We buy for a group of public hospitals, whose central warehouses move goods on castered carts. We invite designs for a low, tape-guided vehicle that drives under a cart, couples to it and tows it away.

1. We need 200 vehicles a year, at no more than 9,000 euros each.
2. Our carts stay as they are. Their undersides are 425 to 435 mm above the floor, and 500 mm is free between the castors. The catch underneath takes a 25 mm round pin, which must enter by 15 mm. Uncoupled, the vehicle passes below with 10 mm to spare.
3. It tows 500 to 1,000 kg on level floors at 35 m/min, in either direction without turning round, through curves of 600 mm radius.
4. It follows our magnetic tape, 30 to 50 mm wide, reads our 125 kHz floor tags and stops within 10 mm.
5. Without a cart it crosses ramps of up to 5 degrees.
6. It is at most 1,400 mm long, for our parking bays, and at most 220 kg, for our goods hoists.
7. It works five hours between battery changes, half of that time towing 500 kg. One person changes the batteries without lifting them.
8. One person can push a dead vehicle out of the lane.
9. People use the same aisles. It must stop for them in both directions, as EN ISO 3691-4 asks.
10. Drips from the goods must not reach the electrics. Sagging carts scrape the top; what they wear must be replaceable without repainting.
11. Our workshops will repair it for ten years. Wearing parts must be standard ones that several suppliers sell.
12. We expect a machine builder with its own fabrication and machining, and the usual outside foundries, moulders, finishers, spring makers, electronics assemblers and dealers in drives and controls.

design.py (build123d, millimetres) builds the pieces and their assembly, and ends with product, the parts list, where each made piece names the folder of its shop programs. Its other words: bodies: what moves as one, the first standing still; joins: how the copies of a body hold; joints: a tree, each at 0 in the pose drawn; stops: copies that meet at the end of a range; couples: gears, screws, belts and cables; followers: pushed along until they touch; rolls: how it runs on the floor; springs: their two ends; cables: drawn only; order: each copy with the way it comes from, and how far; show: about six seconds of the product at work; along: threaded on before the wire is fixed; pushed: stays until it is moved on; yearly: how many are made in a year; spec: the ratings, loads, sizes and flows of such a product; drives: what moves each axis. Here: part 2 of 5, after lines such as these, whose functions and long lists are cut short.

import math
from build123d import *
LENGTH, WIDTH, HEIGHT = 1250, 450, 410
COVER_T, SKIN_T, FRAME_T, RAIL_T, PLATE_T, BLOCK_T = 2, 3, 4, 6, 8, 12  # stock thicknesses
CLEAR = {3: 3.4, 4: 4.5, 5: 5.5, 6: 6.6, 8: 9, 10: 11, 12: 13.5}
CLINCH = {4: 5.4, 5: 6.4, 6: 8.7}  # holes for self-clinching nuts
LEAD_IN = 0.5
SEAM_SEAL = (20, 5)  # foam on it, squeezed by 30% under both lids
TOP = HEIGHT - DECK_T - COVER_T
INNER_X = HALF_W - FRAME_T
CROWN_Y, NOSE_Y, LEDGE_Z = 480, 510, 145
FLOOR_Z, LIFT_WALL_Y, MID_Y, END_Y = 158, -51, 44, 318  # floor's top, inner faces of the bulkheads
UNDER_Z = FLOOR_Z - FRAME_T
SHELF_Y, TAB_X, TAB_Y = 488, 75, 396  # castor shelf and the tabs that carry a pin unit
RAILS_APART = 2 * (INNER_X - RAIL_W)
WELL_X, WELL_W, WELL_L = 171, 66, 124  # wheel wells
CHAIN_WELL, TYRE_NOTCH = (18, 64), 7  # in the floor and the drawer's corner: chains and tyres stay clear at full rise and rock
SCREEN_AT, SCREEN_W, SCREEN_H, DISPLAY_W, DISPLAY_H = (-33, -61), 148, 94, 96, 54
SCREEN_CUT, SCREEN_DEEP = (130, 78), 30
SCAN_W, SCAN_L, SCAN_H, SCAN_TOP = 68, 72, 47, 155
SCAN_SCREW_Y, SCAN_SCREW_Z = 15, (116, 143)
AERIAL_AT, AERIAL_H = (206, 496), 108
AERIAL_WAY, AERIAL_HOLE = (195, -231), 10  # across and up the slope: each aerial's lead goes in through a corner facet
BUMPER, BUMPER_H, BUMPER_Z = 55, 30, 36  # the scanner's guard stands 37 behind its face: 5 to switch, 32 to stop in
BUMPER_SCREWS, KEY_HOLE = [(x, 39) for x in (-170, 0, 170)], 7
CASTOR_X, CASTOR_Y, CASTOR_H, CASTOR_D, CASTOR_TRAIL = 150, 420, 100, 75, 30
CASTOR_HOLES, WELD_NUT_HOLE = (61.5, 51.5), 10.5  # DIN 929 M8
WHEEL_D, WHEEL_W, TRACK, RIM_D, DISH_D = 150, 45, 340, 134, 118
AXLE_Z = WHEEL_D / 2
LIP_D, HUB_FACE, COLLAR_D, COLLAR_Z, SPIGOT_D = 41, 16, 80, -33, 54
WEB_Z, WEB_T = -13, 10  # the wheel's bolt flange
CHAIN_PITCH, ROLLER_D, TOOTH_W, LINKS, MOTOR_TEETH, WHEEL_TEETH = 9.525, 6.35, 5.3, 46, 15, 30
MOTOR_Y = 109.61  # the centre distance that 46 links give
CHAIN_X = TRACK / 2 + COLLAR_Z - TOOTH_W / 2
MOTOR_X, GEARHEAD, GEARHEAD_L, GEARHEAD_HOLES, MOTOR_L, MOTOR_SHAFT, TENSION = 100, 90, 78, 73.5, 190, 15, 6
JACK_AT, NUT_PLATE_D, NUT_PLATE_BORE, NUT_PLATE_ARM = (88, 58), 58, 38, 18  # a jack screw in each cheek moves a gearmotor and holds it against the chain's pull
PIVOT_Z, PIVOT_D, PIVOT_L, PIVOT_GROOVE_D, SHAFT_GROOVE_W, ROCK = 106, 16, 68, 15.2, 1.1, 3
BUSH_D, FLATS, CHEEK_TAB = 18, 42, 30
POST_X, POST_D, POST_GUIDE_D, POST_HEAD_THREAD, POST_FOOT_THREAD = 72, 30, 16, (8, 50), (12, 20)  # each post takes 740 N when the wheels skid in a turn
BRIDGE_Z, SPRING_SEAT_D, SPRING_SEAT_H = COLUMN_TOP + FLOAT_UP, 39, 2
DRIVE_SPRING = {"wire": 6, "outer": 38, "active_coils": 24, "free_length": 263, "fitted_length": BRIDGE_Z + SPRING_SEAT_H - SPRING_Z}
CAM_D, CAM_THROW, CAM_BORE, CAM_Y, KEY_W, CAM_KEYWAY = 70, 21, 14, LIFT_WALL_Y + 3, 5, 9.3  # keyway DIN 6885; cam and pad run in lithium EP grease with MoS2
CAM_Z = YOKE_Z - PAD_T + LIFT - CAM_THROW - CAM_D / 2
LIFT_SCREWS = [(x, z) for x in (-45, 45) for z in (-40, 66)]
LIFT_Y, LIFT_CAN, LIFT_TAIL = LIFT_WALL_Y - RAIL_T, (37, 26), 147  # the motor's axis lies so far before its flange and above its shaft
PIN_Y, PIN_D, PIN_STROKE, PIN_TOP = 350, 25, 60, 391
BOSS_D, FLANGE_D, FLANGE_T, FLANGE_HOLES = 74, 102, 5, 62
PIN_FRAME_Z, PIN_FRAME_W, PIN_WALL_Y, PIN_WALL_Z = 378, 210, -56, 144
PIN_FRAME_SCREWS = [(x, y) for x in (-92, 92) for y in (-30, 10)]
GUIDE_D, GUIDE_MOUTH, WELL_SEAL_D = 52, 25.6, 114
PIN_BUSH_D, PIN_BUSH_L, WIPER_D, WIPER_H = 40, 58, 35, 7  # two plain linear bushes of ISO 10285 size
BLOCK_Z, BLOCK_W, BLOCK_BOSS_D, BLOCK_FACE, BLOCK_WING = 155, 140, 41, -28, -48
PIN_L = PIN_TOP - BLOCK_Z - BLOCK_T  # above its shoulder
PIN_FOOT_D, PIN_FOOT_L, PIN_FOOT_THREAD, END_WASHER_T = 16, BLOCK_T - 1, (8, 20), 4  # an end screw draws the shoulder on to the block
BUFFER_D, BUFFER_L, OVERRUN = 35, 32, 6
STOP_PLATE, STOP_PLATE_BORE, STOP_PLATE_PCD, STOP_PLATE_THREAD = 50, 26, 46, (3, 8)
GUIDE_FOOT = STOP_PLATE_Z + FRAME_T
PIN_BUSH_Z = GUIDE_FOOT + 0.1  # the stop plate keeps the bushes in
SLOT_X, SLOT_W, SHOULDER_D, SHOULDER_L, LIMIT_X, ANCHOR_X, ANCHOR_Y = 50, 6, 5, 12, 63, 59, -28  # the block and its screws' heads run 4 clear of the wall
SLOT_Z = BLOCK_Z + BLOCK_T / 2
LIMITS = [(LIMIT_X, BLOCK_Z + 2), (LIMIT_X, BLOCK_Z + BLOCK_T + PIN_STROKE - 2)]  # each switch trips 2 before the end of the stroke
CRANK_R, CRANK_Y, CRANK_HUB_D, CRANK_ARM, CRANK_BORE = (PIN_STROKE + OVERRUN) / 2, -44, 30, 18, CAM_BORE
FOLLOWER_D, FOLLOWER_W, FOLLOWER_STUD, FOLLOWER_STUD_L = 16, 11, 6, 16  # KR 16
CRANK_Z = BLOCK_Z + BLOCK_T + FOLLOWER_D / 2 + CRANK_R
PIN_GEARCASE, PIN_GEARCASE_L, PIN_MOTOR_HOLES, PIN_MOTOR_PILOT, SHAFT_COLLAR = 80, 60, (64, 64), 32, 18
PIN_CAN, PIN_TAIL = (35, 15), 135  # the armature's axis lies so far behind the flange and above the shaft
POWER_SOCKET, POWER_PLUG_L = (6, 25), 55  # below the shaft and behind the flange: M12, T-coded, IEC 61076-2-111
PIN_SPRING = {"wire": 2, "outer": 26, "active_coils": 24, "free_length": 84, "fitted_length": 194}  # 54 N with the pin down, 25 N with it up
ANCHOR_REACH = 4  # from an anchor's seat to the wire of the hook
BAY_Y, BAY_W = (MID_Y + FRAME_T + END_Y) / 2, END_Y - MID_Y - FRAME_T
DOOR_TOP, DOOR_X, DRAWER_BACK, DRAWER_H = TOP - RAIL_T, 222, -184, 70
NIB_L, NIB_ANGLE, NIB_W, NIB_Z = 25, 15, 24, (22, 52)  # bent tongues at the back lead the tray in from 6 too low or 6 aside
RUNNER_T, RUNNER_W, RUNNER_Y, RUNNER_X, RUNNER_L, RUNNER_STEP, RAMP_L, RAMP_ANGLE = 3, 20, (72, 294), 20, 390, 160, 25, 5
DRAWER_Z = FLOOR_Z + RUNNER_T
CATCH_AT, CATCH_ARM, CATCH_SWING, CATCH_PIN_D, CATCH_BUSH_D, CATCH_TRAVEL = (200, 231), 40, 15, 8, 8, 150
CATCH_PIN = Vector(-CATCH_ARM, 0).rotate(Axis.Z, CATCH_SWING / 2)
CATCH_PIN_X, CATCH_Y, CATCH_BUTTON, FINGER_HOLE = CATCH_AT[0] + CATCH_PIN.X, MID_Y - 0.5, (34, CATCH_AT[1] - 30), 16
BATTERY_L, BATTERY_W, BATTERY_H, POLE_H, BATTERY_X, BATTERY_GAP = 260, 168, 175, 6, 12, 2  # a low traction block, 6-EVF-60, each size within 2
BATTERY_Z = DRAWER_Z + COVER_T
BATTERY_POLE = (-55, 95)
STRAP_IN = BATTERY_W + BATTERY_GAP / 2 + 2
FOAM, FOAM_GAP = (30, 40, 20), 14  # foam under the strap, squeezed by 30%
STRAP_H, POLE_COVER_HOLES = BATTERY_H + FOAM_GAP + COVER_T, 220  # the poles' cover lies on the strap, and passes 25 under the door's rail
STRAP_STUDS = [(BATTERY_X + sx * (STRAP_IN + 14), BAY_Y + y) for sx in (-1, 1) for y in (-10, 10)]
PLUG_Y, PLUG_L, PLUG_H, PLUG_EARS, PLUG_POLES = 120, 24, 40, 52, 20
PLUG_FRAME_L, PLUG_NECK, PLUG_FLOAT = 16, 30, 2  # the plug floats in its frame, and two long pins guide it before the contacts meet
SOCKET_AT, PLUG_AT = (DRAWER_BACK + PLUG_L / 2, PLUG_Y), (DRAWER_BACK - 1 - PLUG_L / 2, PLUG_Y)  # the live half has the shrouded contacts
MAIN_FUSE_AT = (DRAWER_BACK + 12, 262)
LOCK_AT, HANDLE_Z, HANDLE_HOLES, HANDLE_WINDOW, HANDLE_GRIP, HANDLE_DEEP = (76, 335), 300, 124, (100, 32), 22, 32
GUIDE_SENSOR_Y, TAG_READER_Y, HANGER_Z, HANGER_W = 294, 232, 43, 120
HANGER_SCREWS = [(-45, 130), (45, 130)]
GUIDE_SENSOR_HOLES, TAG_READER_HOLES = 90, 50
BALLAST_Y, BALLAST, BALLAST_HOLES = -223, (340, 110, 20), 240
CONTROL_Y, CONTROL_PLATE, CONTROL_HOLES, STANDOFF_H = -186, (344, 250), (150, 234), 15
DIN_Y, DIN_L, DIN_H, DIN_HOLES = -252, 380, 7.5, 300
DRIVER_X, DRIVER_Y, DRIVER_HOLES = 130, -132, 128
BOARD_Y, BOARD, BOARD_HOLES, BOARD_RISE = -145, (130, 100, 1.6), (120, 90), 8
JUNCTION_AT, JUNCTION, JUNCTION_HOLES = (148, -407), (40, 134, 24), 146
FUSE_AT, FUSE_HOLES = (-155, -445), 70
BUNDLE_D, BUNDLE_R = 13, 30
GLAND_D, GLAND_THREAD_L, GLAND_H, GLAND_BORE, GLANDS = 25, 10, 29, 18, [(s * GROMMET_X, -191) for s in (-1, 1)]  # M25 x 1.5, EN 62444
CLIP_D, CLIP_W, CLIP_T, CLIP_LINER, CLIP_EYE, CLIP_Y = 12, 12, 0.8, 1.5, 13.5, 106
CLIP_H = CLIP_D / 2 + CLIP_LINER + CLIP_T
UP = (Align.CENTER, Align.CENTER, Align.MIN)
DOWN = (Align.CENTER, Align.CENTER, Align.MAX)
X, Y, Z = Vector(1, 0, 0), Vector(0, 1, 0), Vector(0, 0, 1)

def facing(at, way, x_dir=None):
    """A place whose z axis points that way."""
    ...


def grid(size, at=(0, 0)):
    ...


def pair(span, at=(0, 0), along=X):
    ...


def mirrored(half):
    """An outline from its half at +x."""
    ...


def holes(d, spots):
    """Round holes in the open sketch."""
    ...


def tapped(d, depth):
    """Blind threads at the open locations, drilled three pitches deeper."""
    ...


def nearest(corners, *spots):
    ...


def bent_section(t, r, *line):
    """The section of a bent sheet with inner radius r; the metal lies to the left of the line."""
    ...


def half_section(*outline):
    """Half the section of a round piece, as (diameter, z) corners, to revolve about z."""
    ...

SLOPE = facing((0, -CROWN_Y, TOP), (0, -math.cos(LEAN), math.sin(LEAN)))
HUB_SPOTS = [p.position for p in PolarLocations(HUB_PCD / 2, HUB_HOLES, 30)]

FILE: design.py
def make_bridge():
    with BuildPart() as bridge:
        with BuildSketch() as outline:
            Polygon(*mirrored([(25, -30), (POST_X + 14, -14), (POST_X + 14, 14), (25, 30)]), align=None)
            fillet(outline.vertices(), 8)
            holes(CLEAR[8], pair(2 * POST_X))
        extrude(amount=BLOCK_T)
        Cylinder(SPRING_SEAT_D / 2, SPRING_SEAT_H, align=UP, mode=Mode.SUBTRACT)
    return bridge.part


def make_lift_cam():
    """An eccentric; the origin is on its shaft, and the lobe and keyway point to +x."""
    with BuildPart() as cam:
        with BuildSketch():
            with Locations((CAM_THROW, 0)):
                Circle(CAM_D / 2)
            Circle(CAM_BORE / 2, mode=Mode.SUBTRACT)
            Rectangle(CAM_KEYWAY, KEY_W, align=(Align.MIN, Align.CENTER), mode=Mode.SUBTRACT)
        extrude(amount=BLOCK_T)
    return cam.part


def coil(spring):
    with BuildPart() as tube:
        Cylinder(spring["outer"] / 2, spring["fitted_length"], align=UP)
        Hole(spring["outer"] / 2 - spring["wire"])
    return tube.part


def make_drive_spring():
    return coil(DRIVE_SPRING)


# ---------------------------------------------------------------- tow pin unit
def make_pin_spring():
    return coil(PIN_SPRING)


def make_pin_frame():
    slot = 1 + PIN_STROKE + OVERRUN + 2 + SHOULDER_D  # the shoulder screws only keep the block from turning
    with BuildPart() as frame:
        extrude(Plane.YZ * bent_section(FRAME_T, FRAME_T, (WELL_SEAL_D / 2, PIN_FRAME_Z), (PIN_WALL_Y, PIN_FRAME_Z), (PIN_WALL_Y, PIN_WALL_Z)), PIN_FRAME_W / 2, both=True)
        with BuildSketch(Plane.XZ.offset(-PIN_WALL_Y)):
            for s in (-1, 1):  # the wall narrows to pass the bulkhead's tabs
                Polygon(*[(s * x, z) for x, z in ((PIN_FRAME_W / 2, 345), (TAB_X - 1, 300), (TAB_X - 1, PIN_WALL_Z), (PIN_FRAME_W / 2, PIN_WALL_Z))][::s], align=None)
            with Locations(*pair(2 * SLOT_X, (0, SLOT_Z - 1 - SHOULDER_D / 2 + slot / 2))):
                SlotOverall(slot, SLOT_W, rotation=90)
            for d, spots in ((PIN_MOTOR_PILOT + 0.2, [(0, CRANK_Z)]), (CLEAR[6], grid(PIN_MOTOR_HOLES, (0, CRANK_Z))), (8, LIMITS)):
                with Locations(*spots):
                    Circle(d / 2)
        extrude(amount=FRAME_T, dir=Y, mode=Mode.SUBTRACT)
        for d, spots in ((GUIDE_D + 0.6, [(0, 0)]), (CLINCH[5], grid((FLANGE_HOLES, FLANGE_HOLES))), (5, pair(2 * ANCHOR_X, (0, ANCHOR_Y))), (CLEAR[6], PIN_FRAME_SCREWS)):
            with Locations(*[(x, y, PIN_FRAME_Z) for x, y in spots]):
                Hole(d / 2, FRAME_T)
    return frame.part


FLANGE_TOP, WIPER_Z = PIN_FRAME_Z + FLANGE_T, PIN_BUSH_Z + 2 * PIN_BUSH_L
GUIDE_BODY = [(GUIDE_D - 1, GUIDE_FOOT), (GUIDE_D, GUIDE_FOOT + LEAD_IN), (GUIDE_D, PIN_FRAME_Z), (FLANGE_D, PIN_FRAME_Z)]
GUIDE_HEAD = [(BOSS_D - 2, PIN_TOP), (BOSS_D, PIN_TOP - 1), (BOSS_D, FLANGE_TOP), (FLANGE_D - 1, FLANGE_TOP), (FLANGE_D, FLANGE_TOP - LEAD_IN)]
GUIDE_BORE = [(PIN_BUSH_D + 1, GUIDE_FOOT), (PIN_BUSH_D, GUIDE_FOOT + LEAD_IN), (PIN_BUSH_D, WIPER_Z), (WIPER_D + 1, WIPER_Z), (WIPER_D, WIPER_Z + LEAD_IN), (WIPER_D, WIPER_Z + WIPER_H), (GUIDE_MOUTH, WIPER_Z + WIPER_H), (GUIDE_MOUTH, PIN_TOP)]
STOP_PLATE_SCREWS = [(p.position.X, p.position.Y) for p in PolarLocations(STOP_PLATE_PCD / 2, 4, 45)]


def make_pin_guide():
    with BuildPart() as guide:
        revolve(half_section(*GUIDE_BODY, *reversed(GUIDE_HEAD), *reversed(GUIDE_BORE)), Axis.Z)
        with Locations(*[facing((x, y, GUIDE_FOOT), -Z) for x, y in STOP_PLATE_SCREWS]):
            tapped(*STOP_PLATE_THREAD)
        with Locations((0, 0, FLANGE_TOP)), GridLocations(FLANGE_HOLES, FLANGE_HOLES, 2, 2):
            Hole(CLEAR[5] / 2, FLANGE_T)
    return guide.part


def make_stop_plate():
    """The buffer strikes it, and it bears on the guide's foot, so that its screws take no blow."""
    with BuildPart() as plate:
        with BuildSketch():
            RectangleRounded(STOP_PLATE, STOP_PLATE, 8)
            holes(STOP_PLATE_BORE, [(0, 0)])
            holes(CLEAR[3], STOP_PLATE_SCREWS)
        extrude(amount=FRAME_T)
    return plate.part


PIN_TIP, PIN_SEAT_D = 1, PIN_FOOT_D - 0.02  # g6 in the block's H7
PIN_FOOT = [(PIN_SEAT_D - 1, -PIN_FOOT_L), (PIN_SEAT_D, LEAD_IN - PIN_FOOT_L), (PIN_SEAT_D, 0), (PIN_D - 1, 0), (PIN_D, LEAD_IN)]


def make_tow_pin():
    """Cut from ground shafting, 25 h6; the origin is on its shoulder, and the thread lies in its soft core."""
    with BuildPart() as pin:
        revolve(half_section((0, -PIN_FOOT_L), *PIN_FOOT, (PIN_D, PIN_L - PIN_TIP), (PIN_D - 2 * PIN_TIP, PIN_L), (0, PIN_L)), Axis.Z)
        with Locations(facing((0, 0, -PIN_FOOT_L), -Z)):
            tapped(*PIN_FOOT_THREAD)
    return pin.part


def pin_block_outline():
    boss, wing = BLOCK_BOSS_D / 2, CRANK_R + CRANK_ARM / 2 + 3
    with BuildSketch() as outline:
        Polygon(*mirrored([(wing, BLOCK_FACE), (wing, BLOCK_WING), (BLOCK_W / 2, BLOCK_WING), (BLOCK_W / 2, -18), (boss, -18), (boss, boss)]), align=None)
        fillet(nearest(outline.vertices(), *mirrored([(boss, boss)])), 14)
        fillet(nearest(outline.vertices(), *mirrored([(boss, -18), (BLOCK_W / 2, -18)])), 6)
        holes(5, pair(2 * ANCHOR_X, (0, ANCHOR_Y)))
    return outline.sketch


def make_pin_block():
    """The follower runs on its top; the wings take the shoulder screws and trip the limit switches."""
    with BuildPart() as block:
        extrude(pin_block_outline(), BLOCK_T)
        with Locations((0, 0, BLOCK_T)):
            CounterSinkHole(PIN_FOOT_D / 2, PIN_FOOT_D / 2 + LEAD_IN, counter_sink_angle=90)
        with Locations(*[facing((x, y, BLOCK_T / 2), -Y) for x, y in pair(2 * SLOT_X, (0, BLOCK_WING))]):
            tapped(4, 10)
    return block.part


def crank_outline():
    with BuildSketch() as crank:
        SlotCenterPoint((-CRANK_R / 2, 0), (-CRANK_R, 0), CRANK_ARM)
        Circle(CRANK_HUB_D / 2)
        Circle(CRANK_BORE / 2, mode=Mode.SUBTRACT)
        holes(FOLLOWER_STUD, [(-CRANK_R, 0)])
    return crank.sketch


def make_crank():
    with BuildPart() as crank:
        extrude(crank_outline(), BLOCK_T)
        Box(CAM_KEYWAY, KEY_W, BLOCK_T, align=(Align.MIN, Align.CENTER, Align.MIN), mode=Mode.SUBTRACT)
        with Locations(facing((CRANK_HUB_D / 2, 0, BLOCK_T / 2), X)):  # set screw onto the key
            Hole(2.5, CRANK_HUB_D / 2)
    return crank.part


# ---------------------------------------------------------------- battery drawer and inner plates
DRAWER_STUDS = STRAP_STUDS + pair(PLUG_EARS, SOCKET_AT, Y) + pair(FUSE_HOLES, MAIN_FUSE_AT, Y)


def make_drawer():
    half, root = BAY_W / 2 - 1, DRAWER_BACK - 2 * COVER_T
    nib = Vector(-NIB_L, 0).rotate(Axis.Z, -NIB_ANGLE)
    with BuildPart() as drawer:
        extrude(Plane.YZ.offset(DRAWER_BACK) * bent_section(COVER_T, COVER_T, (-half, DRAWER_H), (-half, 0), (half, 0), (half, DRAWER_H)), DOOR_X - SKIN_T - DRAWER_BACK, dir=X)
        with BuildSketch(Plane.XZ):
            Polygon((DRAWER_BACK, NIB_Z[1] + 2), (DRAWER_BACK + 40, DRAWER_H), (DRAWER_BACK, DRAWER_H), align=None)  # lifts the catch on the way in
            with Locations((CATCH_PIN_X - CATCH_PIN_D / 2 - CATCH_TRAVEL, DRAWER_H)):  # the catch drops in here
                RectangleRounded(CATCH_TRAVEL + 2 * CATCH_PIN_D, 24, 2, align=(Align.MIN, Align.CENTER))
        extrude(amount=half, both=True, mode=Mode.SUBTRACT)
        with Locations(*pair(WIDTH, (0, -half))):  # over the wheel wells
            Box(WIDTH - 2 * WELL_X + WELL_W, 2 * TYRE_NOTCH, 2 * TYRE_NOTCH, mode=Mode.SUBTRACT)
        tongue = bent_section(COVER_T, COVER_T, (root + nib.X, nib.Y), (root, 0), (DRAWER_BACK, 0))
        for y in RUNNER_Y:
            extrude(Plane.XZ.offset(BAY_Y - y) * tongue, NIB_W / 2, both=True)
        for s in (-1, 1):
            extrude(Plane((0, s * half, sum(NIB_Z) / 2), x_dir=X, z_dir=Z * -s) * tongue, (NIB_Z[1] - NIB_Z[0]) / 2, both=True)
        with Locations(*[(x, y - BAY_Y) for x, y in DRAWER_STUDS]):
            Hole(2, COVER_T)
    return drawer.part


def make_catch():
    """Its long end falls by its weight; a finger on the short end lifts it. The origin is on its pivot."""
    face, button = INNER_X - CATCH_AT[0] - 1, CATCH_BUTTON[1] - CATCH_AT[1]
    with BuildPart() as catch:
        with BuildSketch() as outline:
            Polygon((-60, -16), (-4, -16), (6, button - 10), (face, button - 10), (face, button + 10), (10, 12), (-60, 12), align=None)
            fillet(outline.vertices(), 3)
            holes(CATCH_BUSH_D + 0.4, [(0, 0)])
            holes(CATCH_PIN_D, [CATCH_PIN])
        extrude(amount=PLATE_T)
    return catch.part


def make_drawer_front():
    with BuildPart() as front:
        with BuildSketch():
            with Locations((BAY_Y, DRAWER_Z)):  # flush with the tray's underside
                RectangleRounded(BAY_W - 2, DOOR_TOP - DRAWER_Z - 1, 2, align=(Align.CENTER, Align.MIN))
            with Locations((BAY_Y, HANDLE_Z)):
                RectangleRounded(*HANDLE_WINDOW, 6, mode=Mode.SUBTRACT)
            holes(CLEAR[4], pair(HANDLE_HOLES, (BAY_Y, HANDLE_Z)))
            with Locations(LOCK_AT):
                add(double_d(19.2, 16.2), mode=Mode.SUBTRACT)
        extrude(amount=SKIN_T)
    return front.part


def double_d(d, flats):
    with BuildSketch() as shape:
        Circle(d / 2)
        Rectangle(d + 1, flats, mode=Mode.INTERSECT)
    return shape.sketch


def make_battery_strap():
    foot, leg = STRAP_IN + 23, STRAP_IN + COVER_T
    with BuildPart() as strap:
        extrude(Plane.XZ * bent_section(COVER_T, COVER_T, *mirrored([(foot, COVER_T), (leg, COVER_T), (leg, STRAP_H)])), 20, both=True)
        with Locations(*[(x - BATTERY_X, y - BAY_Y) for x, y in STRAP_STUDS]):
            Hole(CLEAR[4] / 2, COVER_T)
        with Locations(*[(x, y, STRAP_H) for x, y in pair(POLE_COVER_HOLES)]):
            Hole(CLINCH[4] / 2, COVER_T)
    return strap.part


def make_pole_cover():
    """Insulating sheet over all four poles; it goes in and out with the drawer."""
    with BuildPart() as cover:
        with BuildSketch():
            RectangleRounded(2 * BATTERY_W + BATTERY_GAP, BATTERY_L - 8, 10)
            holes(CLEAR[4], pair(POLE_COVER_HOLES))
        extrude(amount=SKIN_T)
    return cover.part


def runner_outline():
    with BuildSketch() as strip:
        RectangleRounded(RUNNER_L, RUNNER_W, 3)
    return strip.sketch


def make_runner():
    """The end at the door is a ramp."""
    end, drop = RUNNER_L / 2, RAMP_L * math.tan(math.radians(RAMP_ANGLE))
    with BuildPart() as runner:
        extrude(runner_outline(), RUNNER_T)
        with BuildSketch(Plane.XZ):
            Polygon((end - RAMP_L, RUNNER_T), (end, RUNNER_T - drop), (end, RUNNER_T), align=None)
        extrude(amount=RUNNER_W, both=True, mode=Mode.SUBTRACT)
        with Locations((0, 0, RUNNER_T)), GridLocations(RUNNER_STEP, 0, 3, 1):
            CounterSinkHole(CLEAR[3] / 2, 3.5, counter_sink_angle=90)
    return runner.part


def make_sensor_hanger():
    """Aluminium, so that it doesn't bend the tape's field."""
    with BuildPart() as hanger:
        extrude(Plane.YZ * bent_section(SKIN_T, SKIN_T, (0, UNDER_Z - 10), (0, HANGER_Z), (END_Y - TAG_READER_Y + 20, HANGER_Z)), HANGER_W / 2, both=True)
        with Locations(*[facing((x, 0, z), Y) for x, z in HANGER_SCREWS]):
            Hole(CLEAR[4] / 2, SKIN_T)
        with Locations(*[(x, y, HANGER_Z) for x, y in pair(GUIDE_SENSOR_HOLES, (0, END_Y - GUIDE_SENSOR_Y)) + pair(TAG_READER_HOLES, (0, END_Y - TAG_READER_Y))]):
            Hole(CLEAR[4] / 2, SKIN_T)
    return hanger.part


def make_ballast_plate():
    """Weighs against the batteries."""
    with BuildPart() as plate:
        with BuildSketch():
            RectangleRounded(*BALLAST[:2], 10)
            holes(CLEAR[10], pair(BALLAST_HOLES))
        extrude(amount=BALLAST[2])
    return plate.part


DRIVER_SCREWS = [spot for x in (-DRIVER_X, DRIVER_X) for spot in pair(DRIVER_HOLES, (x, DRIVER_Y), Y)]
PLATE_NUTS = DRIVER_SCREWS + pair(DIN_HOLES, (0, DIN_Y))


def make_control_plate():
    """Aluminium: it spreads the motor drivers' heat."""
    with BuildPart() as plate:
        with BuildSketch():
            RectangleRounded(*CONTROL_PLATE, 5)
            holes(CLEAR[4], grid(CONTROL_HOLES))
            holes(CLINCH[4], [(x, y - CONTROL_Y) for x, y in PLATE_NUTS])
            holes(3, grid(BOARD_HOLES, (0, BOARD_Y - CONTROL_Y)))
        extrude(amount=SKIN_T)
    return plate.part


def make_relay_board():
    with BuildPart() as board:
        with BuildSketch():
            Rectangle(*BOARD[:2])
            holes(3.2, grid(BOARD_HOLES))
        extrude(amount=BOARD[2])
    return board.part


# ---------------------------------------------------------------- standard parts
SOCKET = {3: 2.5, 4: 3, 5: 4, 6: 5, 8: 6, 10: 8, 12: 10}
CAP_HEAD = {3: 5.5, 4: 7, 5: 8.5, 6: 10, 8: 13, 10: 16, 12: 18}  # ISO 4762
BUTTON_HEAD = {3: (5.7, 1.65), 4: (7.6, 2.2), 5: (9.5, 2.75), 6: (10.5, 3.3), 8: (14, 4.4)}  # ISO 7380
HEXAGON_HEAD = {8: (13, 5.3)}  # ISO 4017


def hexagon(across, height, z=0, mode=Mode.ADD):
    """A hexagonal prism in the open part."""
    with BuildSketch(Plane.XY.offset(z)) as six:
        RegularPolygon(across / 2, 6, major_radius=False)
    extrude(six.sketch, height, mode=mode)


def make_cap_screw(d, length):
    with BuildPart() as screw:
        revolve(half_section((0, -length), (d - 1, -length), (d, LEAD_IN - length), (d, 0), (CAP_HEAD[d], 0), (CAP_HEAD[d], 0.9 * d), (0.9 * CAP_HEAD[d], d), (0, d)), Axis.Z)
        hexagon(SOCKET[d], d, 0.45 * d, Mode.SUBTRACT)
    return screw.part


def make_button_screw(d, length):
    head, high = BUTTON_HEAD[d]
    with BuildPart() as screw:
        revolve(half_section((0, -length), (d - 1, -length), (d, LEAD_IN - length), (d, 0), (head, 0), (head, 0.15 * high), (0.9 * head, 0.4 * high), (0.55 * head, high), (0, high)), Axis.Z)
        hexagon(0.62 * d, d, 0.3 * high, Mode.SUBTRACT)
    return screw.part


def make_hexagon_bolt(d, length):
    with BuildPart() as bolt:
        revolve(half_section((0, -length), (d - 1, -length), (d, LEAD_IN - length), (d, 0), (0, 0)), Axis.Z)
        hexagon(*HEXAGON_HEAD[d])
    return bolt.part


def make_dowel(d, length):
    with BuildPart() as dowel:
        Cylinder(d / 2, length, align=UP)
        chamfer(dowel.edges().filter_by(GeomType.CIRCLE), 0.1 * d)
    return dowel.part


def make_countersunk_screw(d, length):
    with BuildPart() as screw:
        revolve(half_section((0, -length), (d, -length), (d, -0.62 * d), (2.24 * d, 0), (0, 0)), Axis.Z)
        hexagon((d + 1) / 2, d, -0.4 * d, Mode.SUBTRACT)
    return screw.part


def make_set_screw(d, length):
    with BuildPart() as screw:
        revolve(half_section((0, -length), (d - 1, -length), (d, LEAD_IN - length), (d, 0), (0, 0)), Axis.Z)
        hexagon(d / 2, d, -d / 2, Mode.SUBTRACT)
    return screw.part


def make_nut(d, across, high, collar=0):
    with BuildPart() as nut:
        hexagon(across, high)
        if collar:
            Cylinder(0.46 * across, high + collar, align=UP)
        Hole(d / 2)
    return nut.part


def make_clinch_nut(d, across, high):
    with BuildPart() as nut:
        revolve(half_section((d, -0.9), (CLINCH[d], -0.9), (CLINCH[d], 0), (across, 0), (across, high), (d, high)), Axis.Z)
    return nut.part


def make_weld_nut():
    with BuildPart() as nut:
        hexagon(14, 5.6)
        Cylinder(WELD_NUT_HOLE / 2 - 0.05, 0.9, align=DOWN)
        Hole(4)
    return nut.part


def make_drawer_stud():
    with BuildPart() as stud:
        revolve(half_section((0, 0), (4, 0), (4, 11.5), (3.1, 12), (0, 12)), Axis.Z)
    return stud.part


def make_wiper():
    """Its lip is drawn free: it is 0.6 smaller than the pin."""
    with BuildPart() as wiper:
        revolve(half_section((PIN_D + 2, 0), (WIPER_D, 0), (WIPER_D, WIPER_H - LEAD_IN), (WIPER_D - 1, WIPER_H), (PIN_D - 0.6, WIPER_H), (PIN_D - 0.6, WIPER_H - 1)), Axis.Z)
    return wiper.part


def make_well_seal():
    """A V-ring, stretched on the guide's flange; its lip presses on the hatch from below."""
    bore, tip = FLANGE_D - 0.4, TOP - PIN_FRAME_Z + 1
    with BuildPart() as seal:
        revolve(half_section((bore, 0), (WELL_SEAL_D - 3, 0), (WELL_SEAL_D, 6), (bore + 4, 6.8), (WELL_SEAL_D, tip - 1), (WELL_SEAL_D - 1, tip), (bore, 7.6)), Axis.Z)
    return seal.part


def make_seam_seal():
    """Drawn free; its ends press on the rails."""
    with BuildPart() as seal:
        Box(RAILS_APART + 1, *SEAM_SEAL, align=UP)
    return seal.part


def make_ring(bore, outside, high):
    """Washers, plain bushes, buffers and bearing rings."""
    with BuildPart() as ring:
        Cylinder(outside / 2, high, align=UP)
        Hole(bore / 2)
        if high > 5:
            chamfer(ring.edges().filter_by(GeomType.CIRCLE), 0.3)
    return ring.part


def make_flanged_bush(length):
    with BuildPart() as bush:
        revolve(half_section((PIVOT_D, 1), (24, 1), (24, 0), (BUSH_D, 0), (BUSH_D, 1.6 - length), (BUSH_D - 0.5, 1 - length), (PIVOT_D, 1 - length)), Axis.Z)
    return bush.part


def make_circlip(inner, outer, thick, gap):
    with BuildPart() as clip:
        with BuildSketch():
            Circle(outer / 2)
            Circle(inner / 2, mode=Mode.SUBTRACT)
            Rectangle(gap, outer, align=(Align.CENTER, Align.MAX), mode=Mode.SUBTRACT)
        extrude(amount=thick)
    return clip.part


def make_key(length, ends=SlotOverall):
    """DIN 6885: form A has round ends, form B square ones."""
    with BuildPart() as key:
        with BuildSketch():
            ends(length, KEY_W)
        extrude(amount=KEY_W)
    return key.part


def make_shoulder_screw():
    with BuildPart() as screw:
        revolve(half_section((0, -8), (4, -8), (4, -2), (3, -2), (3, 0), (SHOULDER_D, 0), (SHOULDER_D, SHOULDER_L), (9, SHOULDER_L), (9, SHOULDER_L + 4), (0, SHOULDER_L + 4)), Axis.Z)
        hexagon(2.5, 2, SHOULDER_L + 2, Mode.SUBTRACT)
    return screw.part


def make_standoff(d, across, length, stud):
    with BuildPart() as standoff:
        hexagon(across, length)
        Cylinder(d / 2, stud, align=DOWN)
        with Locations((0, 0, length)):
            Cylinder(d / 2, 2 * d, align=DOWN, mode=Mode.SUBTRACT)
    return standoff.part


def make_grommet(hole, bore, outside, panel, lip=3):
    with BuildPart() as grommet:
        revolve(half_section((bore, 2), (outside, 2), (outside, 0), (hole, 0), (hole, -panel), (hole + lip, -panel), (hole, -panel - 2), (bore, -panel - 2)), Axis.Z)
    return grommet.part


def make_blind_grommet():
    with BuildPart() as grommet:
        add(make_grommet(AERIAL_HOLE, 7, 13, SKIN_T, lip=1.2))
        with Locations((0, 0, 2)):
            Cylinder(4, 1, align=DOWN)  # the membrane
    return grommet.part


def make_spring_anchor():
    """The collar lies on z = 0; the spring's hook passes through the eye above it."""
    eye_d = 3
    eye = (0, ANCHOR_REACH + (PIN_SPRING["wire"] - eye_d) / 2 + 0.1)
    with BuildPart() as anchor:
        Cylinder(2.5, 18, align=DOWN)
        Cylinder(5, 1.5, align=UP)
        with BuildSketch(Plane.YZ):
            with Locations(eye):
                Circle(3.6)
            holes(eye_d, [eye])
        extrude(amount=1, both=True)
    return anchor.part


# ---------------------------------------------------------------- bought units inside
def make_castor_plate():
    with BuildPart() as plate:
        with BuildSketch():
            RectangleRounded(77, 67, 6)
            holes(8.2, grid(CASTOR_HOLES))
        extrude(amount=-2.5)
        revolve(half_section((0, -2.5), (36, -2.5), (46, -6.5), (10, -6.5), (10, -14.2), (14.8, -14.2), (9.6, -16.6), (0, -16.6)), Axis.Z)  # upper race and king pin
    return plate.part


CASTOR_AXLE = (-CASTOR_TRAIL, 0, CASTOR_D / 2 - CASTOR_H)


def make_castor_fork():
    crown = -11.5
    with BuildPart() as fork:
        extrude(Plane.YZ * bent_section(2.5, 3.75, (18.5, -80), (18.5, crown), (-18.5, crown), (-18.5, -80)), 60, both=True)
        with BuildSketch(Plane.XZ):
            with Locations(CASTOR_AXLE[::2]):
                Circle(10.4)
            with Locations((0, crown - 4.5)):
                Rectangle(50, 9)
            make_hull()
        extrude(amount=30, both=True, mode=Mode.INTERSECT)
        with Locations((0, 0, crown)):
            Cone(25, 23, 4.9, align=UP)
            Hole(5.1, 6)
        with Locations(facing(CASTOR_AXLE, Y)):
            Cylinder(4, 46)
            with Locations((0, 0, -21), (0, 0, 21)):
                Cylinder(6.5, 5)
    return fork.part


def make_castor_wheel():
    with BuildPart() as wheel:
        with Locations(facing(CASTOR_AXLE, Y)):
            Cylinder(CASTOR_D / 2, 25)
        fillet(wheel.edges().filter_by(GeomType.CIRCLE), 4)
        with Locations(facing(CASTOR_AXLE, Y)):
            with Locations((0, 0, -12.5), (0, 0, 12.5)):
                Cylinder(25, 14, mode=Mode.SUBTRACT)
            Cylinder(9, 31.6)
            Hole(4.1)
    return wheel.part


def make_gearmotor():
    """Gearhead, brushless motor, brake and encoder, one behind the other; the shaft leaves along +z."""
    with BuildPart() as motor:
        with BuildSketch():
            RectangleRounded(GEARHEAD, GEARHEAD, 7)
        extrude(amount=-GEARHEAD_L)
        revolve(half_section((0, 3), (34, 3), (34, 0), (86, 0), (86, -140), (80, -140), (80, 3 - MOTOR_L), (74, -MOTOR_L), (0, -MOTOR_L)), Axis.Z)
        for z in range(88, 136, 8):  # cooling grooves
            revolve(half_section((80, -z), (90, -z), (90, -z - 4), (80, -z - 4)), Axis.Z, mode=Mode.SUBTRACT)
        Hole(MOTOR_SHAFT / 2 + 0.05, 20)
        with GridLocations(GEARHEAD_HOLES, GEARHEAD_HOLES, 2, 2):
            Hole(4.25, GEARHEAD_L)
        with Locations(facing((0, 0, -MOTOR_L), -Z)):
            Hole(GLAND_D / 2, GLAND_THREAD_L + 2)
    return motor.part


def make_wheel_centre():
    with BuildPart() as centre:
        rim = [(DISH_D, WEB_Z), (DISH_D, -WHEEL_W / 2), (RIM_D, -WHEEL_W / 2), (RIM_D, WHEEL_W / 2), (DISH_D, WHEEL_W / 2), (DISH_D, WEB_Z + WEB_T)]
        revolve(half_section((SPIGOT_D + 0.04, WEB_Z + WEB_T), (SPIGOT_D + 0.04, WEB_Z + 1), (SPIGOT_D + 2, WEB_Z), *rim), Axis.Z)
        with Locations(*HUB_SPOTS):
            Hole(CLEAR[6] / 2)
    return centre.part


def make_tread():
    """Cast polyurethane, which the wheel's maker bonds to the blasted and primed centre."""
    with BuildPart() as tread:
        Cylinder(WHEEL_D / 2, WHEEL_W)
        fillet(tread.edges().filter_by(GeomType.CIRCLE), 3)
        Hole(RIM_D / 2)
    return tread.part


def keyed_shaft(outline, d, key_z, key_l, ends=SlotOverall):
    with BuildPart() as shaft:
        revolve(half_section(*outline), Axis.Z)
        with BuildSketch(Plane.YZ.offset(d / 2 - 3)):
            with Locations((0, key_z)):
                ends(key_l, KEY_W, rotation=90)
        extrude(amount=KEY_W, mode=Mode.SUBTRACT)
    return shaft.part


MOTOR_KEY_Z, LIFT_KEY_Z = 24, CAM_Y - LIFT_Y + BLOCK_T / 2


def make_gearmotor_shaft():
    return keyed_shaft([(0, -19.9), (MOTOR_SHAFT, -19.9), (MOTOR_SHAFT, 37.5), (MOTOR_SHAFT - 1, 38), (0, 38)], MOTOR_SHAFT, MOTOR_KEY_Z, 20)


def make_lift_motor():
    with BuildPart() as motor:
        with BuildSketch():
            with Locations((0, 13)):
                RectangleRounded(110, 126, 8)
            holes(CLEAR[6], LIFT_SCREWS)
        extrude(amount=-PLATE_T)
        with BuildSketch():
            with Locations((0, 10)):
                RectangleRounded(70, 92, 14)
        extrude(amount=-66)
        with Locations(facing((-LIFT_TAIL, LIFT_CAN[1], -LIFT_CAN[0]), X)):
            Cylinder(28, LIFT_TAIL - 35, align=UP)
            Cylinder(7, 14, align=DOWN)
        with BuildSketch(Plane.YZ.offset(-LIFT_TAIL - 14)):
            with Locations((LIFT_CAN[1], -LIFT_CAN[0])):
                RegularPolygon(3, 6, major_radius=False)
        extrude(amount=10, mode=Mode.SUBTRACT)
        Hole(SHAFT_COLLAR / 2 + 0.05, 20)
    return motor.part


def make_lift_motor_shaft():
    seat, end = LIFT_KEY_Z - BLOCK_T / 2, LIFT_KEY_Z + BLOCK_T / 2
    outline = [(0, -19.9), (SHAFT_COLLAR, -19.9), (SHAFT_COLLAR, seat), (CAM_BORE, seat), (CAM_BORE, end), (13.4, end), (13.4, end + SHAFT_GROOVE_W), (CAM_BORE, end + SHAFT_GROOVE_W), (CAM_BORE, end + 2.5), (0, end + 2.5)]
    return keyed_shaft(outline, CAM_BORE, LIFT_KEY_Z, BLOCK_T, Rectangle)


CRANK_KEY_Z = CRANK_Y - PIN_WALL_Y + BLOCK_T / 2
ON_GEARCASE = facing((POWER_SOCKET[0], -PIN_GEARCASE / 2, -POWER_SOCKET[1]), -Y)


def make_pin_motor():
    """The shaft leaves along +z; the armature lies along +y, above it, and the power socket opposite."""
    with BuildPart() as motor:
        with BuildSketch():
            RectangleRounded(PIN_GEARCASE, PIN_GEARCASE, 8)
        extrude(amount=-PIN_GEARCASE_L)
        Cylinder(PIN_MOTOR_PILOT / 2, 3, align=UP)
        with Locations(facing((-PIN_CAN[1], PIN_GEARCASE / 2, -PIN_CAN[0]), Y)):
            Cylinder(24, PIN_TAIL - PIN_GEARCASE / 2, align=UP)
        with BuildSketch(Plane.XZ.offset(-PIN_TAIL)):
            with Locations((-PIN_CAN[1], -PIN_CAN[0])):
                RegularPolygon(3, 6, major_radius=False)
        extrude(amount=10, mode=Mode.SUBTRACT)
        Hole(SHAFT_COLLAR / 2 + 0.05, 20)
        with GridLocations(*PIN_MOTOR_HOLES, 2, 2):
            Hole(3, 12)
        with Locations(ON_GEARCASE):
            Cylinder(6, 9, align=UP)
    return motor.part


def make_power_plug():
    """The live half, with shrouded contacts; z = 0 is the face of its threaded ring."""
    with BuildPart() as plug:
        revolve(half_section((0, 9), (12, 9), (12, 0), (20, 0), (20, 14), (17, 14), (17, 16), (19, 16), (19, 42), (14, POWER_PLUG_L), (0, POWER_PLUG_L)), Axis.Z)
    return plug.part


def make_pin_motor_shaft():
    seat, end = CRANK_KEY_Z - BLOCK_T / 2, CRANK_KEY_Z + BLOCK_T / 2
    outline = [(0, -19.9), (SHAFT_COLLAR, -19.9), (SHAFT_COLLAR, seat), (CRANK_BORE, seat), (CRANK_BORE, end - LEAD_IN), (CRANK_BORE - 1, end), (0, end)]
    return keyed_shaft(outline, CRANK_BORE, CRANK_KEY_Z, BLOCK_T, Rectangle)


def make_follower_stud():
    with BuildPart() as stud:
        head = [(11, 0), (11, 0.5), (8, 0.5), (8, FOLLOWER_W + 0.7), (12, FOLLOWER_W + 0.7), (12, FOLLOWER_W + 1.2), (0, FOLLOWER_W + 1.2)]
        revolve(half_section((0, -FOLLOWER_STUD_L), (FOLLOWER_STUD, -FOLLOWER_STUD_L), (FOLLOWER_STUD, 0), *head), Axis.Z)
        hexagon(3, 4, FOLLOWER_W - 2, Mode.SUBTRACT)
    return stud.part

def sprocket_teeth(teeth, tips):
    """ISO 606 gaps round a disc; one gap points to +x."""
    pitch_r, seat, flank = CHAIN_PITCH / 2 / math.sin(math.pi / teeth), 0.505 * ROLLER_D, 0.12 * ROLLER_D * (teeth + 2)
    spread = 70 - 45 / teeth
    edge = Vector(pitch_r, 0) + Vector(-seat, 0).rotate(Axis.Z, -spread)
    with BuildSketch() as gap:
        with BuildLine():
            ThreePointArc(edge, (pitch_r - seat, 0), (edge.X, -edge.Y))
            side = JernArc(edge, Y.rotate(Axis.Z, -spread), flank, math.degrees(0.42 * CHAIN_PITCH / flank))
            mirror(side, Plane.XZ)
            tip = side @ 1
            Polyline(tip, (tips, tip.Y), (tips, -tip.Y), (tip.X, -tip.Y))
        make_face()
    with BuildSketch() as wheel:
        Circle(tips / 2)
        with PolarLocations(0, teeth):
            add(gap.sketch, mode=Mode.SUBTRACT)
    return wheel.sketch


SPROCKET_HUB, SPROCKET_L = 34, 25


def make_motor_sprocket():
    with BuildPart() as sprocket:
        extrude(sprocket_teeth(MOTOR_TEETH, 49.3), TOOTH_W / 2, both=True)
        Cylinder(SPROCKET_HUB / 2, SPROCKET_L - TOOTH_W / 2, align=UP)
        Hole(MOTOR_SHAFT / 2)
        Box(9.8, KEY_W, 2 * SPROCKET_L, align=(Align.MIN, Align.CENTER, Align.CENTER), mode=Mode.SUBTRACT)
        with Locations(facing((0, 0, SPROCKET_L / 2), X)):
            Cylinder(2.5, SPROCKET_HUB, align=UP, mode=Mode.SUBTRACT)
    return sprocket.part


def make_wheel_sprocket():
    with BuildPart() as sprocket:
        extrude(sprocket_teeth(WHEEL_TEETH, 95.2), TOOTH_W / 2, both=True)
        Hole(SPIGOT_D / 2 + 0.02)
        with Locations(*HUB_SPOTS):
            Hole(CLEAR[6] / 2)
    return sprocket.part


def chain_pins():
    """Where the pins lie, clockwise from the top of the motor's sprocket; the wheel's is at x = MOTOR_Y."""
    r1, r2 = [CHAIN_PITCH / 2 / math.sin(math.pi / n) for n in (MOTOR_TEETH, WHEEL_TEETH)]
    lean = math.degrees(math.asin((r2 - r1) / MOTOR_Y))
    run, wrap, far = MOTOR_Y * math.cos(math.radians(lean)) / CHAIN_PITCH, WHEEL_TEETH * (0.5 + lean / 180), Vector(MOTOR_Y, 0)
    pins = []
    for s in range(LINKS):
        if s < run:
            pins.append(Vector(s * CHAIN_PITCH, r1).rotate(Axis.Z, lean))
        elif s < run + wrap:
            pins.append(far + Vector(0, r2).rotate(Axis.Z, lean - (s - run) * 360 / WHEEL_TEETH))
        elif s < 2 * run + wrap:
            pins.append(far + Vector((run + wrap - s) * CHAIN_PITCH, -r2).rotate(Axis.Z, -lean))
        else:
            pins.append(Vector(0, -r1).rotate(Axis.Z, -lean - (s - 2 * run - wrap) * 360 / MOTOR_TEETH))
    return pins


def make_chain():
    pins = chain_pins()
    links = [Location((p + q) / 2, (0, 0, X.get_signed_angle(q - p, Z))) for p, q in zip(pins, pins[1:] + pins[:1])]
    with BuildPart() as chain:
        for row, z, thick, high in ((links[::2], 2.86, 1.4, 8.2), (links[1::2], 4.26, 1.1, 7.8)):
            with BuildSketch(Plane.XY.offset(z), Plane.XY.offset(-z - thick)):
                with Locations(*row):
                    SlotCenterToCenter(CHAIN_PITCH, high)
            extrude(amount=thick)
        with Locations(*pins):
            Cylinder(ROLLER_D / 2 - 0.05, 5.72)
    return chain.part


def make_limit_switch():
    """The sensing face is on z = 0."""
    with BuildPart() as switch:
        revolve(half_section((0, 0), (8, 0), (8, 30), (6, 30), (6, 35), (0, 35)), Axis.Z)
    return switch.part


def make_battery():
    with BuildPart() as battery:
        with BuildSketch():
            RectangleRounded(BATTERY_W - 3, BATTERY_L - 3, 5)
        extrude(amount=BATTERY_H - 22)
        with BuildSketch(Plane.XY.offset(BATTERY_H - 22)):
            RectangleRounded(BATTERY_W, BATTERY_L, 6)
        extrude(amount=22)
        chamfer(battery.faces().sort_by(Axis.Z)[-1].edges(), 2)
        with Locations(*[(BATTERY_POLE[0], s * BATTERY_POLE[1], BATTERY_H + POLE_H) for s in (-1, 1)]):
            Cylinder(8, POLE_H, align=DOWN)
            Hole(3, 12)
    return battery.part


LUG_L, LUG_Z = 22, 2


def make_cable_lug():
    with BuildPart() as lug:
        with BuildSketch():
            Circle(7)
            Rectangle(12, 8, align=(Align.MIN, Align.CENTER))
            Circle(3.2, mode=Mode.SUBTRACT)
        extrude(amount=1.5)
        with Locations(facing((LUG_L, 0, LUG_Z), X)):
            Cylinder(3.5, 12, align=DOWN)
    return lug.part


def make_pole_boot():
    """Grips the pole, and covers its screw and lug; z = 0 is the pole's top."""
    with BuildPart() as boot:
        with BuildSketch(Plane.XY.offset(-3)):
            Circle(10)
            Rectangle(LUG_L + 1, 12, align=(Align.MIN, Align.CENTER))
        extrude(amount=9.5)
        with BuildSketch(Plane.XY.offset(-3)):
            Circle(7.8)
            Rectangle(LUG_L + 1, 8.4, align=(Align.MIN, Align.CENTER))
        extrude(amount=8.7, mode=Mode.SUBTRACT)
    return boot.part


def make_battery_pad():
    with BuildPart() as pad:
        Box(*FOAM, align=UP)
    return pad.part


def make_cable_clip():
    """A P-clip's band, drawn shut; it lies on z = 0, the bundle runs along y and the screw is at +x."""
    with BuildPart() as clip:
        with BuildSketch(Plane.XZ):
            Rectangle(CLIP_EYE + CLIP_W / 2, 2 * CLIP_T, align=(Align.MIN, Align.MIN))
            with Locations((0, CLIP_H)):
                Circle(CLIP_H)
                Circle(CLIP_H - CLIP_T, mode=Mode.SUBTRACT)
        extrude(amount=CLIP_W / 2, both=True)
        fillet(clip.edges().filter_by(Axis.Z).group_by(Axis.X)[-1], 0.4 * CLIP_W)
        with Locations((CLIP_EYE, 0)):
            Hole(2.65)
    return clip.part


def make_clip_liner():
    """Its bore is 1 smaller than the bundle."""
    with BuildPart() as liner:
        with Locations(facing((0, 0, CLIP_H), Y)):
            Cylinder(CLIP_H - CLIP_T, CLIP_W + 2)
            Hole(CLIP_D / 2)
    return liner.part


def make_gland():
    """Body and dome nut as one; the hexagon lies on z = 0, and the thread points to -z."""
    with BuildPart() as gland:
        hexagon(30, 6)
        hexagon(30, 11, 7)
        revolve(half_section((0, -GLAND_THREAD_L), (GLAND_D - 1.4, -GLAND_THREAD_L), (GLAND_D, 0.7 - GLAND_THREAD_L), (GLAND_D, 7), (29, 7), (29, 21), (26, 26), (20, GLAND_H), (0, GLAND_H)), Axis.Z)
        Hole(GLAND_BORE / 2)
    return gland.part


def make_gland_seal():
    """As the dome nut closes it on the bundle."""
    with BuildPart() as seal:
        revolve(half_section((GLAND_BORE, 6), (GLAND_BORE, GLAND_H - 2), (BUNDLE_D - 1, GLAND_H - 2), (BUNDLE_D - 1, 18), (GLAND_BORE - 1, 6)), Axis.Z)
    return seal.part


def eared_box(size, span, along, hole=CLEAR[4]):
    """A housing on a 3 mm foot with a screw hole at each end."""
    with BuildPart() as box:
        with BuildSketch():
            RectangleRounded(*((span + 12, size[1]) if along == X else (size[0], span + 12)), 2)
            holes(hole, pair(span, along=along))
        extrude(amount=3)
        with BuildSketch():
            RectangleRounded(*size[:2], 2)
        extrude(amount=size[2])
    return box.part


PLUG_CONTACTS, PLUG_GUIDES = pair(PLUG_POLES, (0, PLUG_H / 2 - 7)), pair(PLUG_POLES, (0, PLUG_H / 2 + 9))  # y and z


def make_plug_frame():
    middle = BATTERY_Z - FLOOR_Z + PLUG_H / 2
    with BuildPart() as frame:
        add(eared_box((PLUG_FRAME_L, 44, middle + 22), PLUG_EARS, Y))
        with Locations((0, 0, middle)):
            Box(PLUG_L, PLUG_NECK + 2 * PLUG_FLOAT, PLUG_NECK + 2 * PLUG_FLOAT, mode=Mode.SUBTRACT)
    return frame.part


def make_drawer_plug():
    with BuildPart() as plug:
        with Locations((-2, 0, PLUG_H / 2)):
            Box(PLUG_L + 4, 40, PLUG_H)
        with BuildSketch(Plane.YZ):
            with Locations((0, PLUG_H / 2)):
                Rectangle(2 * PLUG_H, 2 * PLUG_H)
                Rectangle(PLUG_NECK, PLUG_NECK, mode=Mode.SUBTRACT)
        extrude(amount=PLUG_FRAME_L / 2, both=True, mode=Mode.SUBTRACT)
        with Locations(*[facing((PLUG_L / 2, *spot), X) for spot in PLUG_CONTACTS]):
            Cylinder(3, 10, align=UP)
        with Locations(*[facing((PLUG_L / 2, *spot), X) for spot in PLUG_GUIDES]):
            Cylinder(4, 14, align=UP)
            with Locations((0, 0, 14)):
                Cone(4, 1, 6, align=UP)
    return plug.part


def make_drawer_socket():
    with BuildPart() as socket:
        add(eared_box((PLUG_L, 40, PLUG_H), PLUG_EARS, Y))
        with Locations(*[facing((-PLUG_L / 2, *spot), -X) for spot in PLUG_CONTACTS]):
            CounterSinkHole(3.1, 4, 12, 90)
        with Locations(*[facing((-PLUG_L / 2, *spot), -X) for spot in PLUG_GUIDES]):
            CounterSinkHole(4.05, 6, 21, 90)
    return socket.part


def make_pocket_handle():
    """The fingers hook upward behind a rounded bar."""
    (wide, high), bar = HANDLE_WINDOW, 6
    with BuildPart() as handle:
        with Locations((0, HANDLE_GRIP / 2)):
            Box(HANDLE_HOLES + 14, high + HANDLE_GRIP + 12, bar, align=DOWN)
            Box(wide + 4, high + HANDLE_GRIP + 2, HANDLE_DEEP, align=DOWN)
        with Locations((0, HANDLE_GRIP / 2, -bar)):
            Box(wide, high + HANDLE_GRIP - 2, HANDLE_DEEP - bar - 2, align=DOWN, mode=Mode.SUBTRACT)
        Box(wide, high - 2, bar, align=DOWN, mode=Mode.SUBTRACT)
        fillet(handle.edges().filter_by(Axis.X).filter_by(lambda e: abs(e.center().Y - high / 2 + 1) < 0.01), 2.5)
        with Locations(*pair(HANDLE_HOLES)):
            Hole(2, bar)
    return handle.part


def make_lock_barrel():
    with BuildPart() as barrel:
        extrude(double_d(19, 16), -16)
        Cone(11.5, 10, 2.5, align=UP)
        Hole(6.6)
    return barrel.part


def make_lock_plug():
    with BuildPart() as plug:
        with Locations((0, 0, 2.5)):
            Cylinder(6.5, 18.7, align=DOWN)
            Box(1.6, 7.5, 10, align=DOWN, mode=Mode.SUBTRACT)
    return plug.part


def make_lock_cam():
    with BuildPart() as cam:
        with BuildSketch(Plane.XY.offset(-16.2)):
            SlotCenterPoint((13.5, 0), (27, 0), 16)
        extrude(amount=-3)
    return cam.part


def make_bumper():
    """A foam contact edge on an aluminium back; z = 0 is its back."""
    with BuildPart() as bumper:
        Box(WIDTH, BUMPER_H, BUMPER, align=UP)
        fillet(bumper.faces().sort_by(Axis.Z)[-1].edges().filter_by(Axis.X), 9)
        fillet(bumper.faces().filter_by(Axis.X).edges().filter_by(lambda e: e.center().Z > 1), 3)
        with Locations(*[(x, z - BUMPER_Z) for x, z in BUMPER_SCREWS]):
            Hole(3, 10)
    return bumper.part


def make_scanner():
    """The blue housing: a roof over the optics, and the back; the origin is at its top, on the scanner plate."""
    with BuildPart() as scanner:
        with BuildSketch():
            RectangleRounded(SCAN_W, SCAN_L + 2, 4, align=(Align.CENTER, Align.MAX))
        extrude(amount=-5)
        with BuildSketch():
            RectangleRounded(SCAN_W, 22, 4, align=(Align.CENTER, Align.MAX))
        extrude(amount=-SCAN_H)
        with Locations(*[facing((s * SCAN_W / 2, -SCAN_SCREW_Y, z - SCAN_TOP), X * s) for s in (-1, 1) for z in SCAN_SCREW_Z]):
            Hole(1.5, 6)
    return scanner.part


def make_scanner_optics():
    with BuildPart() as optics:
        with BuildSketch(Plane.XY.offset(-5)) as hood:
            with Locations((0, -22)):
                Rectangle(62, SCAN_L - 23, align=(Align.CENTER, Align.MAX))
            fillet(hood.vertices().group_by(Axis.Y)[0], 20)
        extrude(amount=5 - SCAN_H + 6)
    return optics.part


def make_scanner_plug():
    with BuildPart() as plug:
        Box(24, 9, 5, align=(Align.CENTER, Align.MAX, Align.MIN))
        fillet(plug.edges().group_by(Axis.Z)[-1], 1.5)
    return plug.part


def make_lamp():
    with BuildPart() as lamp:
        revolve(half_section((0, -22), (12, -22), (12, 0), (15, 0), (15, 2), (10, 5), (0, 6)), Axis.Z)
    return lamp.part


def make_aerial():
    with BuildPart() as aerial:
        revolve(half_section((0, 0), (27, 0), (27, 5), (22, 9), (11, 14), (7, 30), (3.5, 33), (3.5, 48), (8, 50), (8, 66), (2.4, 69), (2.4, AERIAL_H - 6), (3.6, AERIAL_H - 5), (3.6, AERIAL_H), (0, AERIAL_H)), Axis.Z)
    return aerial.part


SCREEN_LEDS, BEZEL_T = [(61, 11), (61, -1)], 5


def make_screen():
    with BuildPart() as screen:
        with BuildSketch():
            RectangleRounded(SCREEN_W, SCREEN_H, 3)
        extrude(amount=BEZEL_T)
        chamfer(screen.faces().sort_by(Axis.Z)[-1].edges(), 1.5)
        with BuildSketch():
            RectangleRounded(SCREEN_CUT[0] - 1, SCREEN_CUT[1] - 1, 2)
        extrude(amount=-SCREEN_DEEP)
        with Locations((0, 0, BEZEL_T)):
            Box(DISPLAY_W, DISPLAY_H, 2, align=DOWN, mode=Mode.SUBTRACT)
            with Locations(*SCREEN_LEDS):
                Hole(2, 2)
        with Locations(*[(x, y, -SCREEN_DEEP) for x, y in pair(SCREEN_CUT[0] - 16)]):
            Hole(2, 8)
    return screen.part


def make_display():
    with BuildPart() as display:
        Box(DISPLAY_W, DISPLAY_H, 1.5, align=UP)
    return display.part


def make_screen_led():
    with BuildPart() as led:
        Cylinder(2, 2.2, align=UP)
    return led.part


def make_screen_clamp():
    """Screwed to the screen's back; its foot presses on the panel."""
    with BuildPart() as clamp:
        with BuildSketch(Plane.XZ):
            Polygon((-6, 0), (-6, -3), (13, -3), (13, SCREEN_DEEP - COVER_T), (9, SCREEN_DEEP - COVER_T), (9, 0), align=None)
        extrude(amount=8, both=True)
        Hole(CLEAR[4] / 2)
    return clamp.part


def make_barrel(collar, high, length=16, seat=None):
    """The fixed front part of a 22 mm panel device; seat is the diameter and depth of what it takes in its face."""
    with BuildPart() as barrel:
        revolve(half_section((0, -length), (22, -length), (22, 0), (collar, 0), (collar, high - 1), (collar - 2, high), (0, high)), Axis.Z)
        if seat:
            with Locations((0, 0, high)):
                Cylinder(seat[0] / 2, seat[1], align=DOWN, mode=Mode.SUBTRACT)
    return barrel.part


def make_contacts(width, length, deep):
    """The contact block with its ring nut, screwed on from behind; z = 0 is the panel's back."""
    with BuildPart() as contacts:
        Cylinder(14.5, 16, align=DOWN)
        with Locations((0, 0, -16)):
            Box(width, length, deep - 16, align=DOWN)
        Hole(11, 15)
    return contacts.part


def make_stop_head():
    with BuildPart() as head:
        revolve(half_section((0, 0), (20, 0), (20, 9), (38, 12), (40, 14), (40, 25), (32, 27.5), (0, 28)), Axis.Z)
        fillet(head.edges().filter_by(GeomType.CIRCLE).filter_by(lambda e: abs(e.arc_center.Z - 25) < 0.1), 3)
    return head.part


def make_key_barrel():
    with BuildPart() as lock:
        Cylinder(5, 20, align=DOWN)
        Box(8, 1.6, 16, align=DOWN, mode=Mode.SUBTRACT)
    return lock.part


BUTTON_CENTRE = 9


def make_lit_button():
    with BuildPart() as button:
        add(make_barrel(25, 2.2, 30, (20, 4)))
        Cylinder(BUTTON_CENTRE / 2, 6)
    return button.part


def make_button_cap():
    """The lit ring round the steel centre."""
    with BuildPart() as cap:
        revolve(half_section((BUTTON_CENTRE, -4), (20, -4), (20, 0.4), (19, 0.8), (BUTTON_CENTRE + 1, 0.8), (BUTTON_CENTRE, 0.4)), Axis.Z)
    return cap.part


def make_socket_cap():
    with BuildPart() as cap:
        revolve(half_section((27.6, 0), (32, 0), (32, 7), (30, 8), (0, 8), (0, 5), (27.6, 5)), Axis.Z)
    return cap.part


def make_switch_knob():
    with BuildPart() as knob:
        Cylinder(17, 5, align=UP)
        Cylinder(6, 14, align=DOWN)
        with BuildSketch():
            SlotOverall(42, 10, rotation=90)
        extrude(amount=22)
    return knob.part


def make_guide_sensor():
    with BuildPart() as sensor:
        Box(170, 36, 18, align=DOWN)
        chamfer(sensor.edges().filter_by(Axis.X), 1.5)
        with Locations(*pair(GUIDE_SENSOR_HOLES)):
            Hole(2, 7)
    return sensor.part


def make_tag_reader():
    with BuildPart() as reader:
        with BuildSketch():
            RectangleRounded(140, 70, 6)
        extrude(amount=-18)
        with Locations(*pair(TAG_READER_HOLES)):
            Hole(2, 7)
    return reader.part


PORT_STEP, PORT_ROWS, PORT_H, PORT_COLUMNS = 16, 18, 3, 8


def make_junction_box():
    with BuildPart() as box:
        add(eared_box(JUNCTION, JUNCTION_HOLES, Y))
        with Locations((0, 0, JUNCTION[2])), GridLocations(PORT_ROWS, PORT_STEP, 2, PORT_COLUMNS):
            Cylinder(5.5, PORT_H, align=UP)
    return box.part


FUSE_H, DRIVER = 24, (70, 112, 36)


def make_fuse_holder():
    return eared_box((24, 56, FUSE_H), FUSE_HOLES, Y)


def make_driver():
    with BuildPart() as driver:
        add(eared_box(DRIVER, DRIVER_HOLES, Y))
        with Locations((0, 10, DRIVER[2])), GridLocations(7, 0, 9, 1):  # heat sink
            Box(4, 80, 8, align=DOWN, mode=Mode.SUBTRACT)
    return driver.part


def make_din_rail():
    """IEC 60715 TH35-7.5."""
    with BuildPart() as rail:
        extrude(Plane.YZ * bent_section(1, 0.5, *mirrored([(-17.5, DIN_H - 1), (-13.5, DIN_H - 1), (-13.5, 0)])), DIN_L / 2, both=True)
        with Locations(*pair(DIN_HOLES)):
            Hole(CLEAR[4] / 2)
    return rail.part


MODULE_LEDGE = 40


def make_din_module(width):
    """DIN 43880 outline; z = 0 is the rail's top, and two catches snap under its edges."""
    with BuildPart() as module:
        with BuildSketch(Plane.YZ):
            Polygon(*mirrored([(17.5, 0), (17.5, -1), (16.9, -1), (16.9, -1.5), (18.5, -4.5), (45, -4.5), (45, MODULE_LEDGE), (22.5, MODULE_LEDGE), (22.5, 58)]), align=None)
        extrude(amount=width / 2, both=True)
        with Locations((0, 0, MODULE_LEDGE)), GridLocations(7, 54, width // 7, 2):  # terminal screws and wires go in from above
            Hole(2.2, 3)
    return module.part


# ---------------------------------------------------------------- where the copies stand
HALF_TURN = Rot(0, 0, 180)


def twice(*places):
    """At the front, then the same turned half round: the rear end, or the other wheel."""
    return [*places, *[HALF_TURN * p for p in places]]


def lying(spots, z, way=Z):
    return [facing((x, y, z), way) for x, y in spots]


def upright(spots, y, way=-Y):
    return [facing((x, y, z), way) for x, z in spots]


def on_panel(spot, z=0):
    return SLOPE * Pos(*spot, COVER_T - SKIN_T + z)


def behind_panel(spot):
    return on_panel(spot, -COVER_T)


PINS = chain_pins()
ON_MOTOR_PLATE = facing((MOTOR_X, 0, AXLE_Z), X)
ON_CHAIN = facing((CHAIN_X, -MOTOR_Y, AXLE_Z), X)
MOTOR_GAP = Vector(0, PINS[0].X, PINS[0].Y).normalized()
WHEEL_GAP = Vector(0, PINS[LINKS // 2 - 4].X - MOTOR_Y, PINS[LINKS // 2 - 4].Y).normalized()
WHEEL = facing((TRACK / 2, 0, AXLE_Z), X, WHEEL_GAP)
MOTOR_OUT = facing((MOTOR_X, -MOTOR_Y, AXLE_Z), X, MOTOR_GAP)
PINION = facing((CHAIN_X, -MOTOR_Y, AXLE_Z), -X, MOTOR_GAP)
GEARHEAD_SPOTS = grid((GEARHEAD_HOLES, GEARHEAD_HOLES), (-MOTOR_Y, AXLE_Z))
JACK = facing((JACK_AT[0], GEARHEAD / 2 - MOTOR_Y + HEXAGON_HEAD[8][1], JACK_AT[1]), -Y)
LIFT_OUT = facing((0, LIFT_Y, CAM_Z), Y, -Z)
UNIT = Pos(0, -PIN_Y, 0)
PIN_MOTOR = UNIT * facing((0, PIN_WALL_Y, CRANK_Z), Y, -Z)
PIN_MOTOR_OUT = PIN_MOTOR * HALF_TURN
FOLLOWER = UNIT * facing((0, CRANK_Y + BLOCK_T, CRANK_Z - CRANK_R), Y)
ANCHORS = pair(2 * ANCHOR_X, (0, ANCHOR_Y))
CASTORS = [(x, y) for y in (-CASTOR_Y, CASTOR_Y) for x in (-CASTOR_X, CASTOR_X)]
TRAILING = [Pos(x, y, CASTOR_H) * Rot(0, 0, -90) for x, y in CASTORS]
GUARD = Pos(0, -NOSE_Y - COVER_T, SCAN_TOP)
BATTERIES = [Pos(BATTERY_X, BAY_Y, BATTERY_Z) * p for p in twice(Pos(-(BATTERY_W + BATTERY_GAP) / 2, 0, 0))]
POLE_X, POLE_Z = (BATTERY_W + BATTERY_GAP) / 2 - BATTERY_POLE[0], BATTERY_Z + BATTERY_H + POLE_H
LUGS = [Pos(BATTERY_X + sx * POLE_X, BAY_Y + sy * BATTERY_POLE[1], POLE_Z) * Rot(0, 0, turn) for sx, sy, turn in ((-1, -1, 0), (-1, 1, 180), (1, 1, 180), (1, -1, 180))]
LOCK = facing((DOOR_X, *LOCK_AT), X, -Y)
CATCH = facing((CATCH_AT[0], CATCH_Y, CATCH_AT[1]), -Y)
CATCH_PIVOT = facing((CATCH_AT[0], MID_Y, CATCH_AT[1]), -Y)
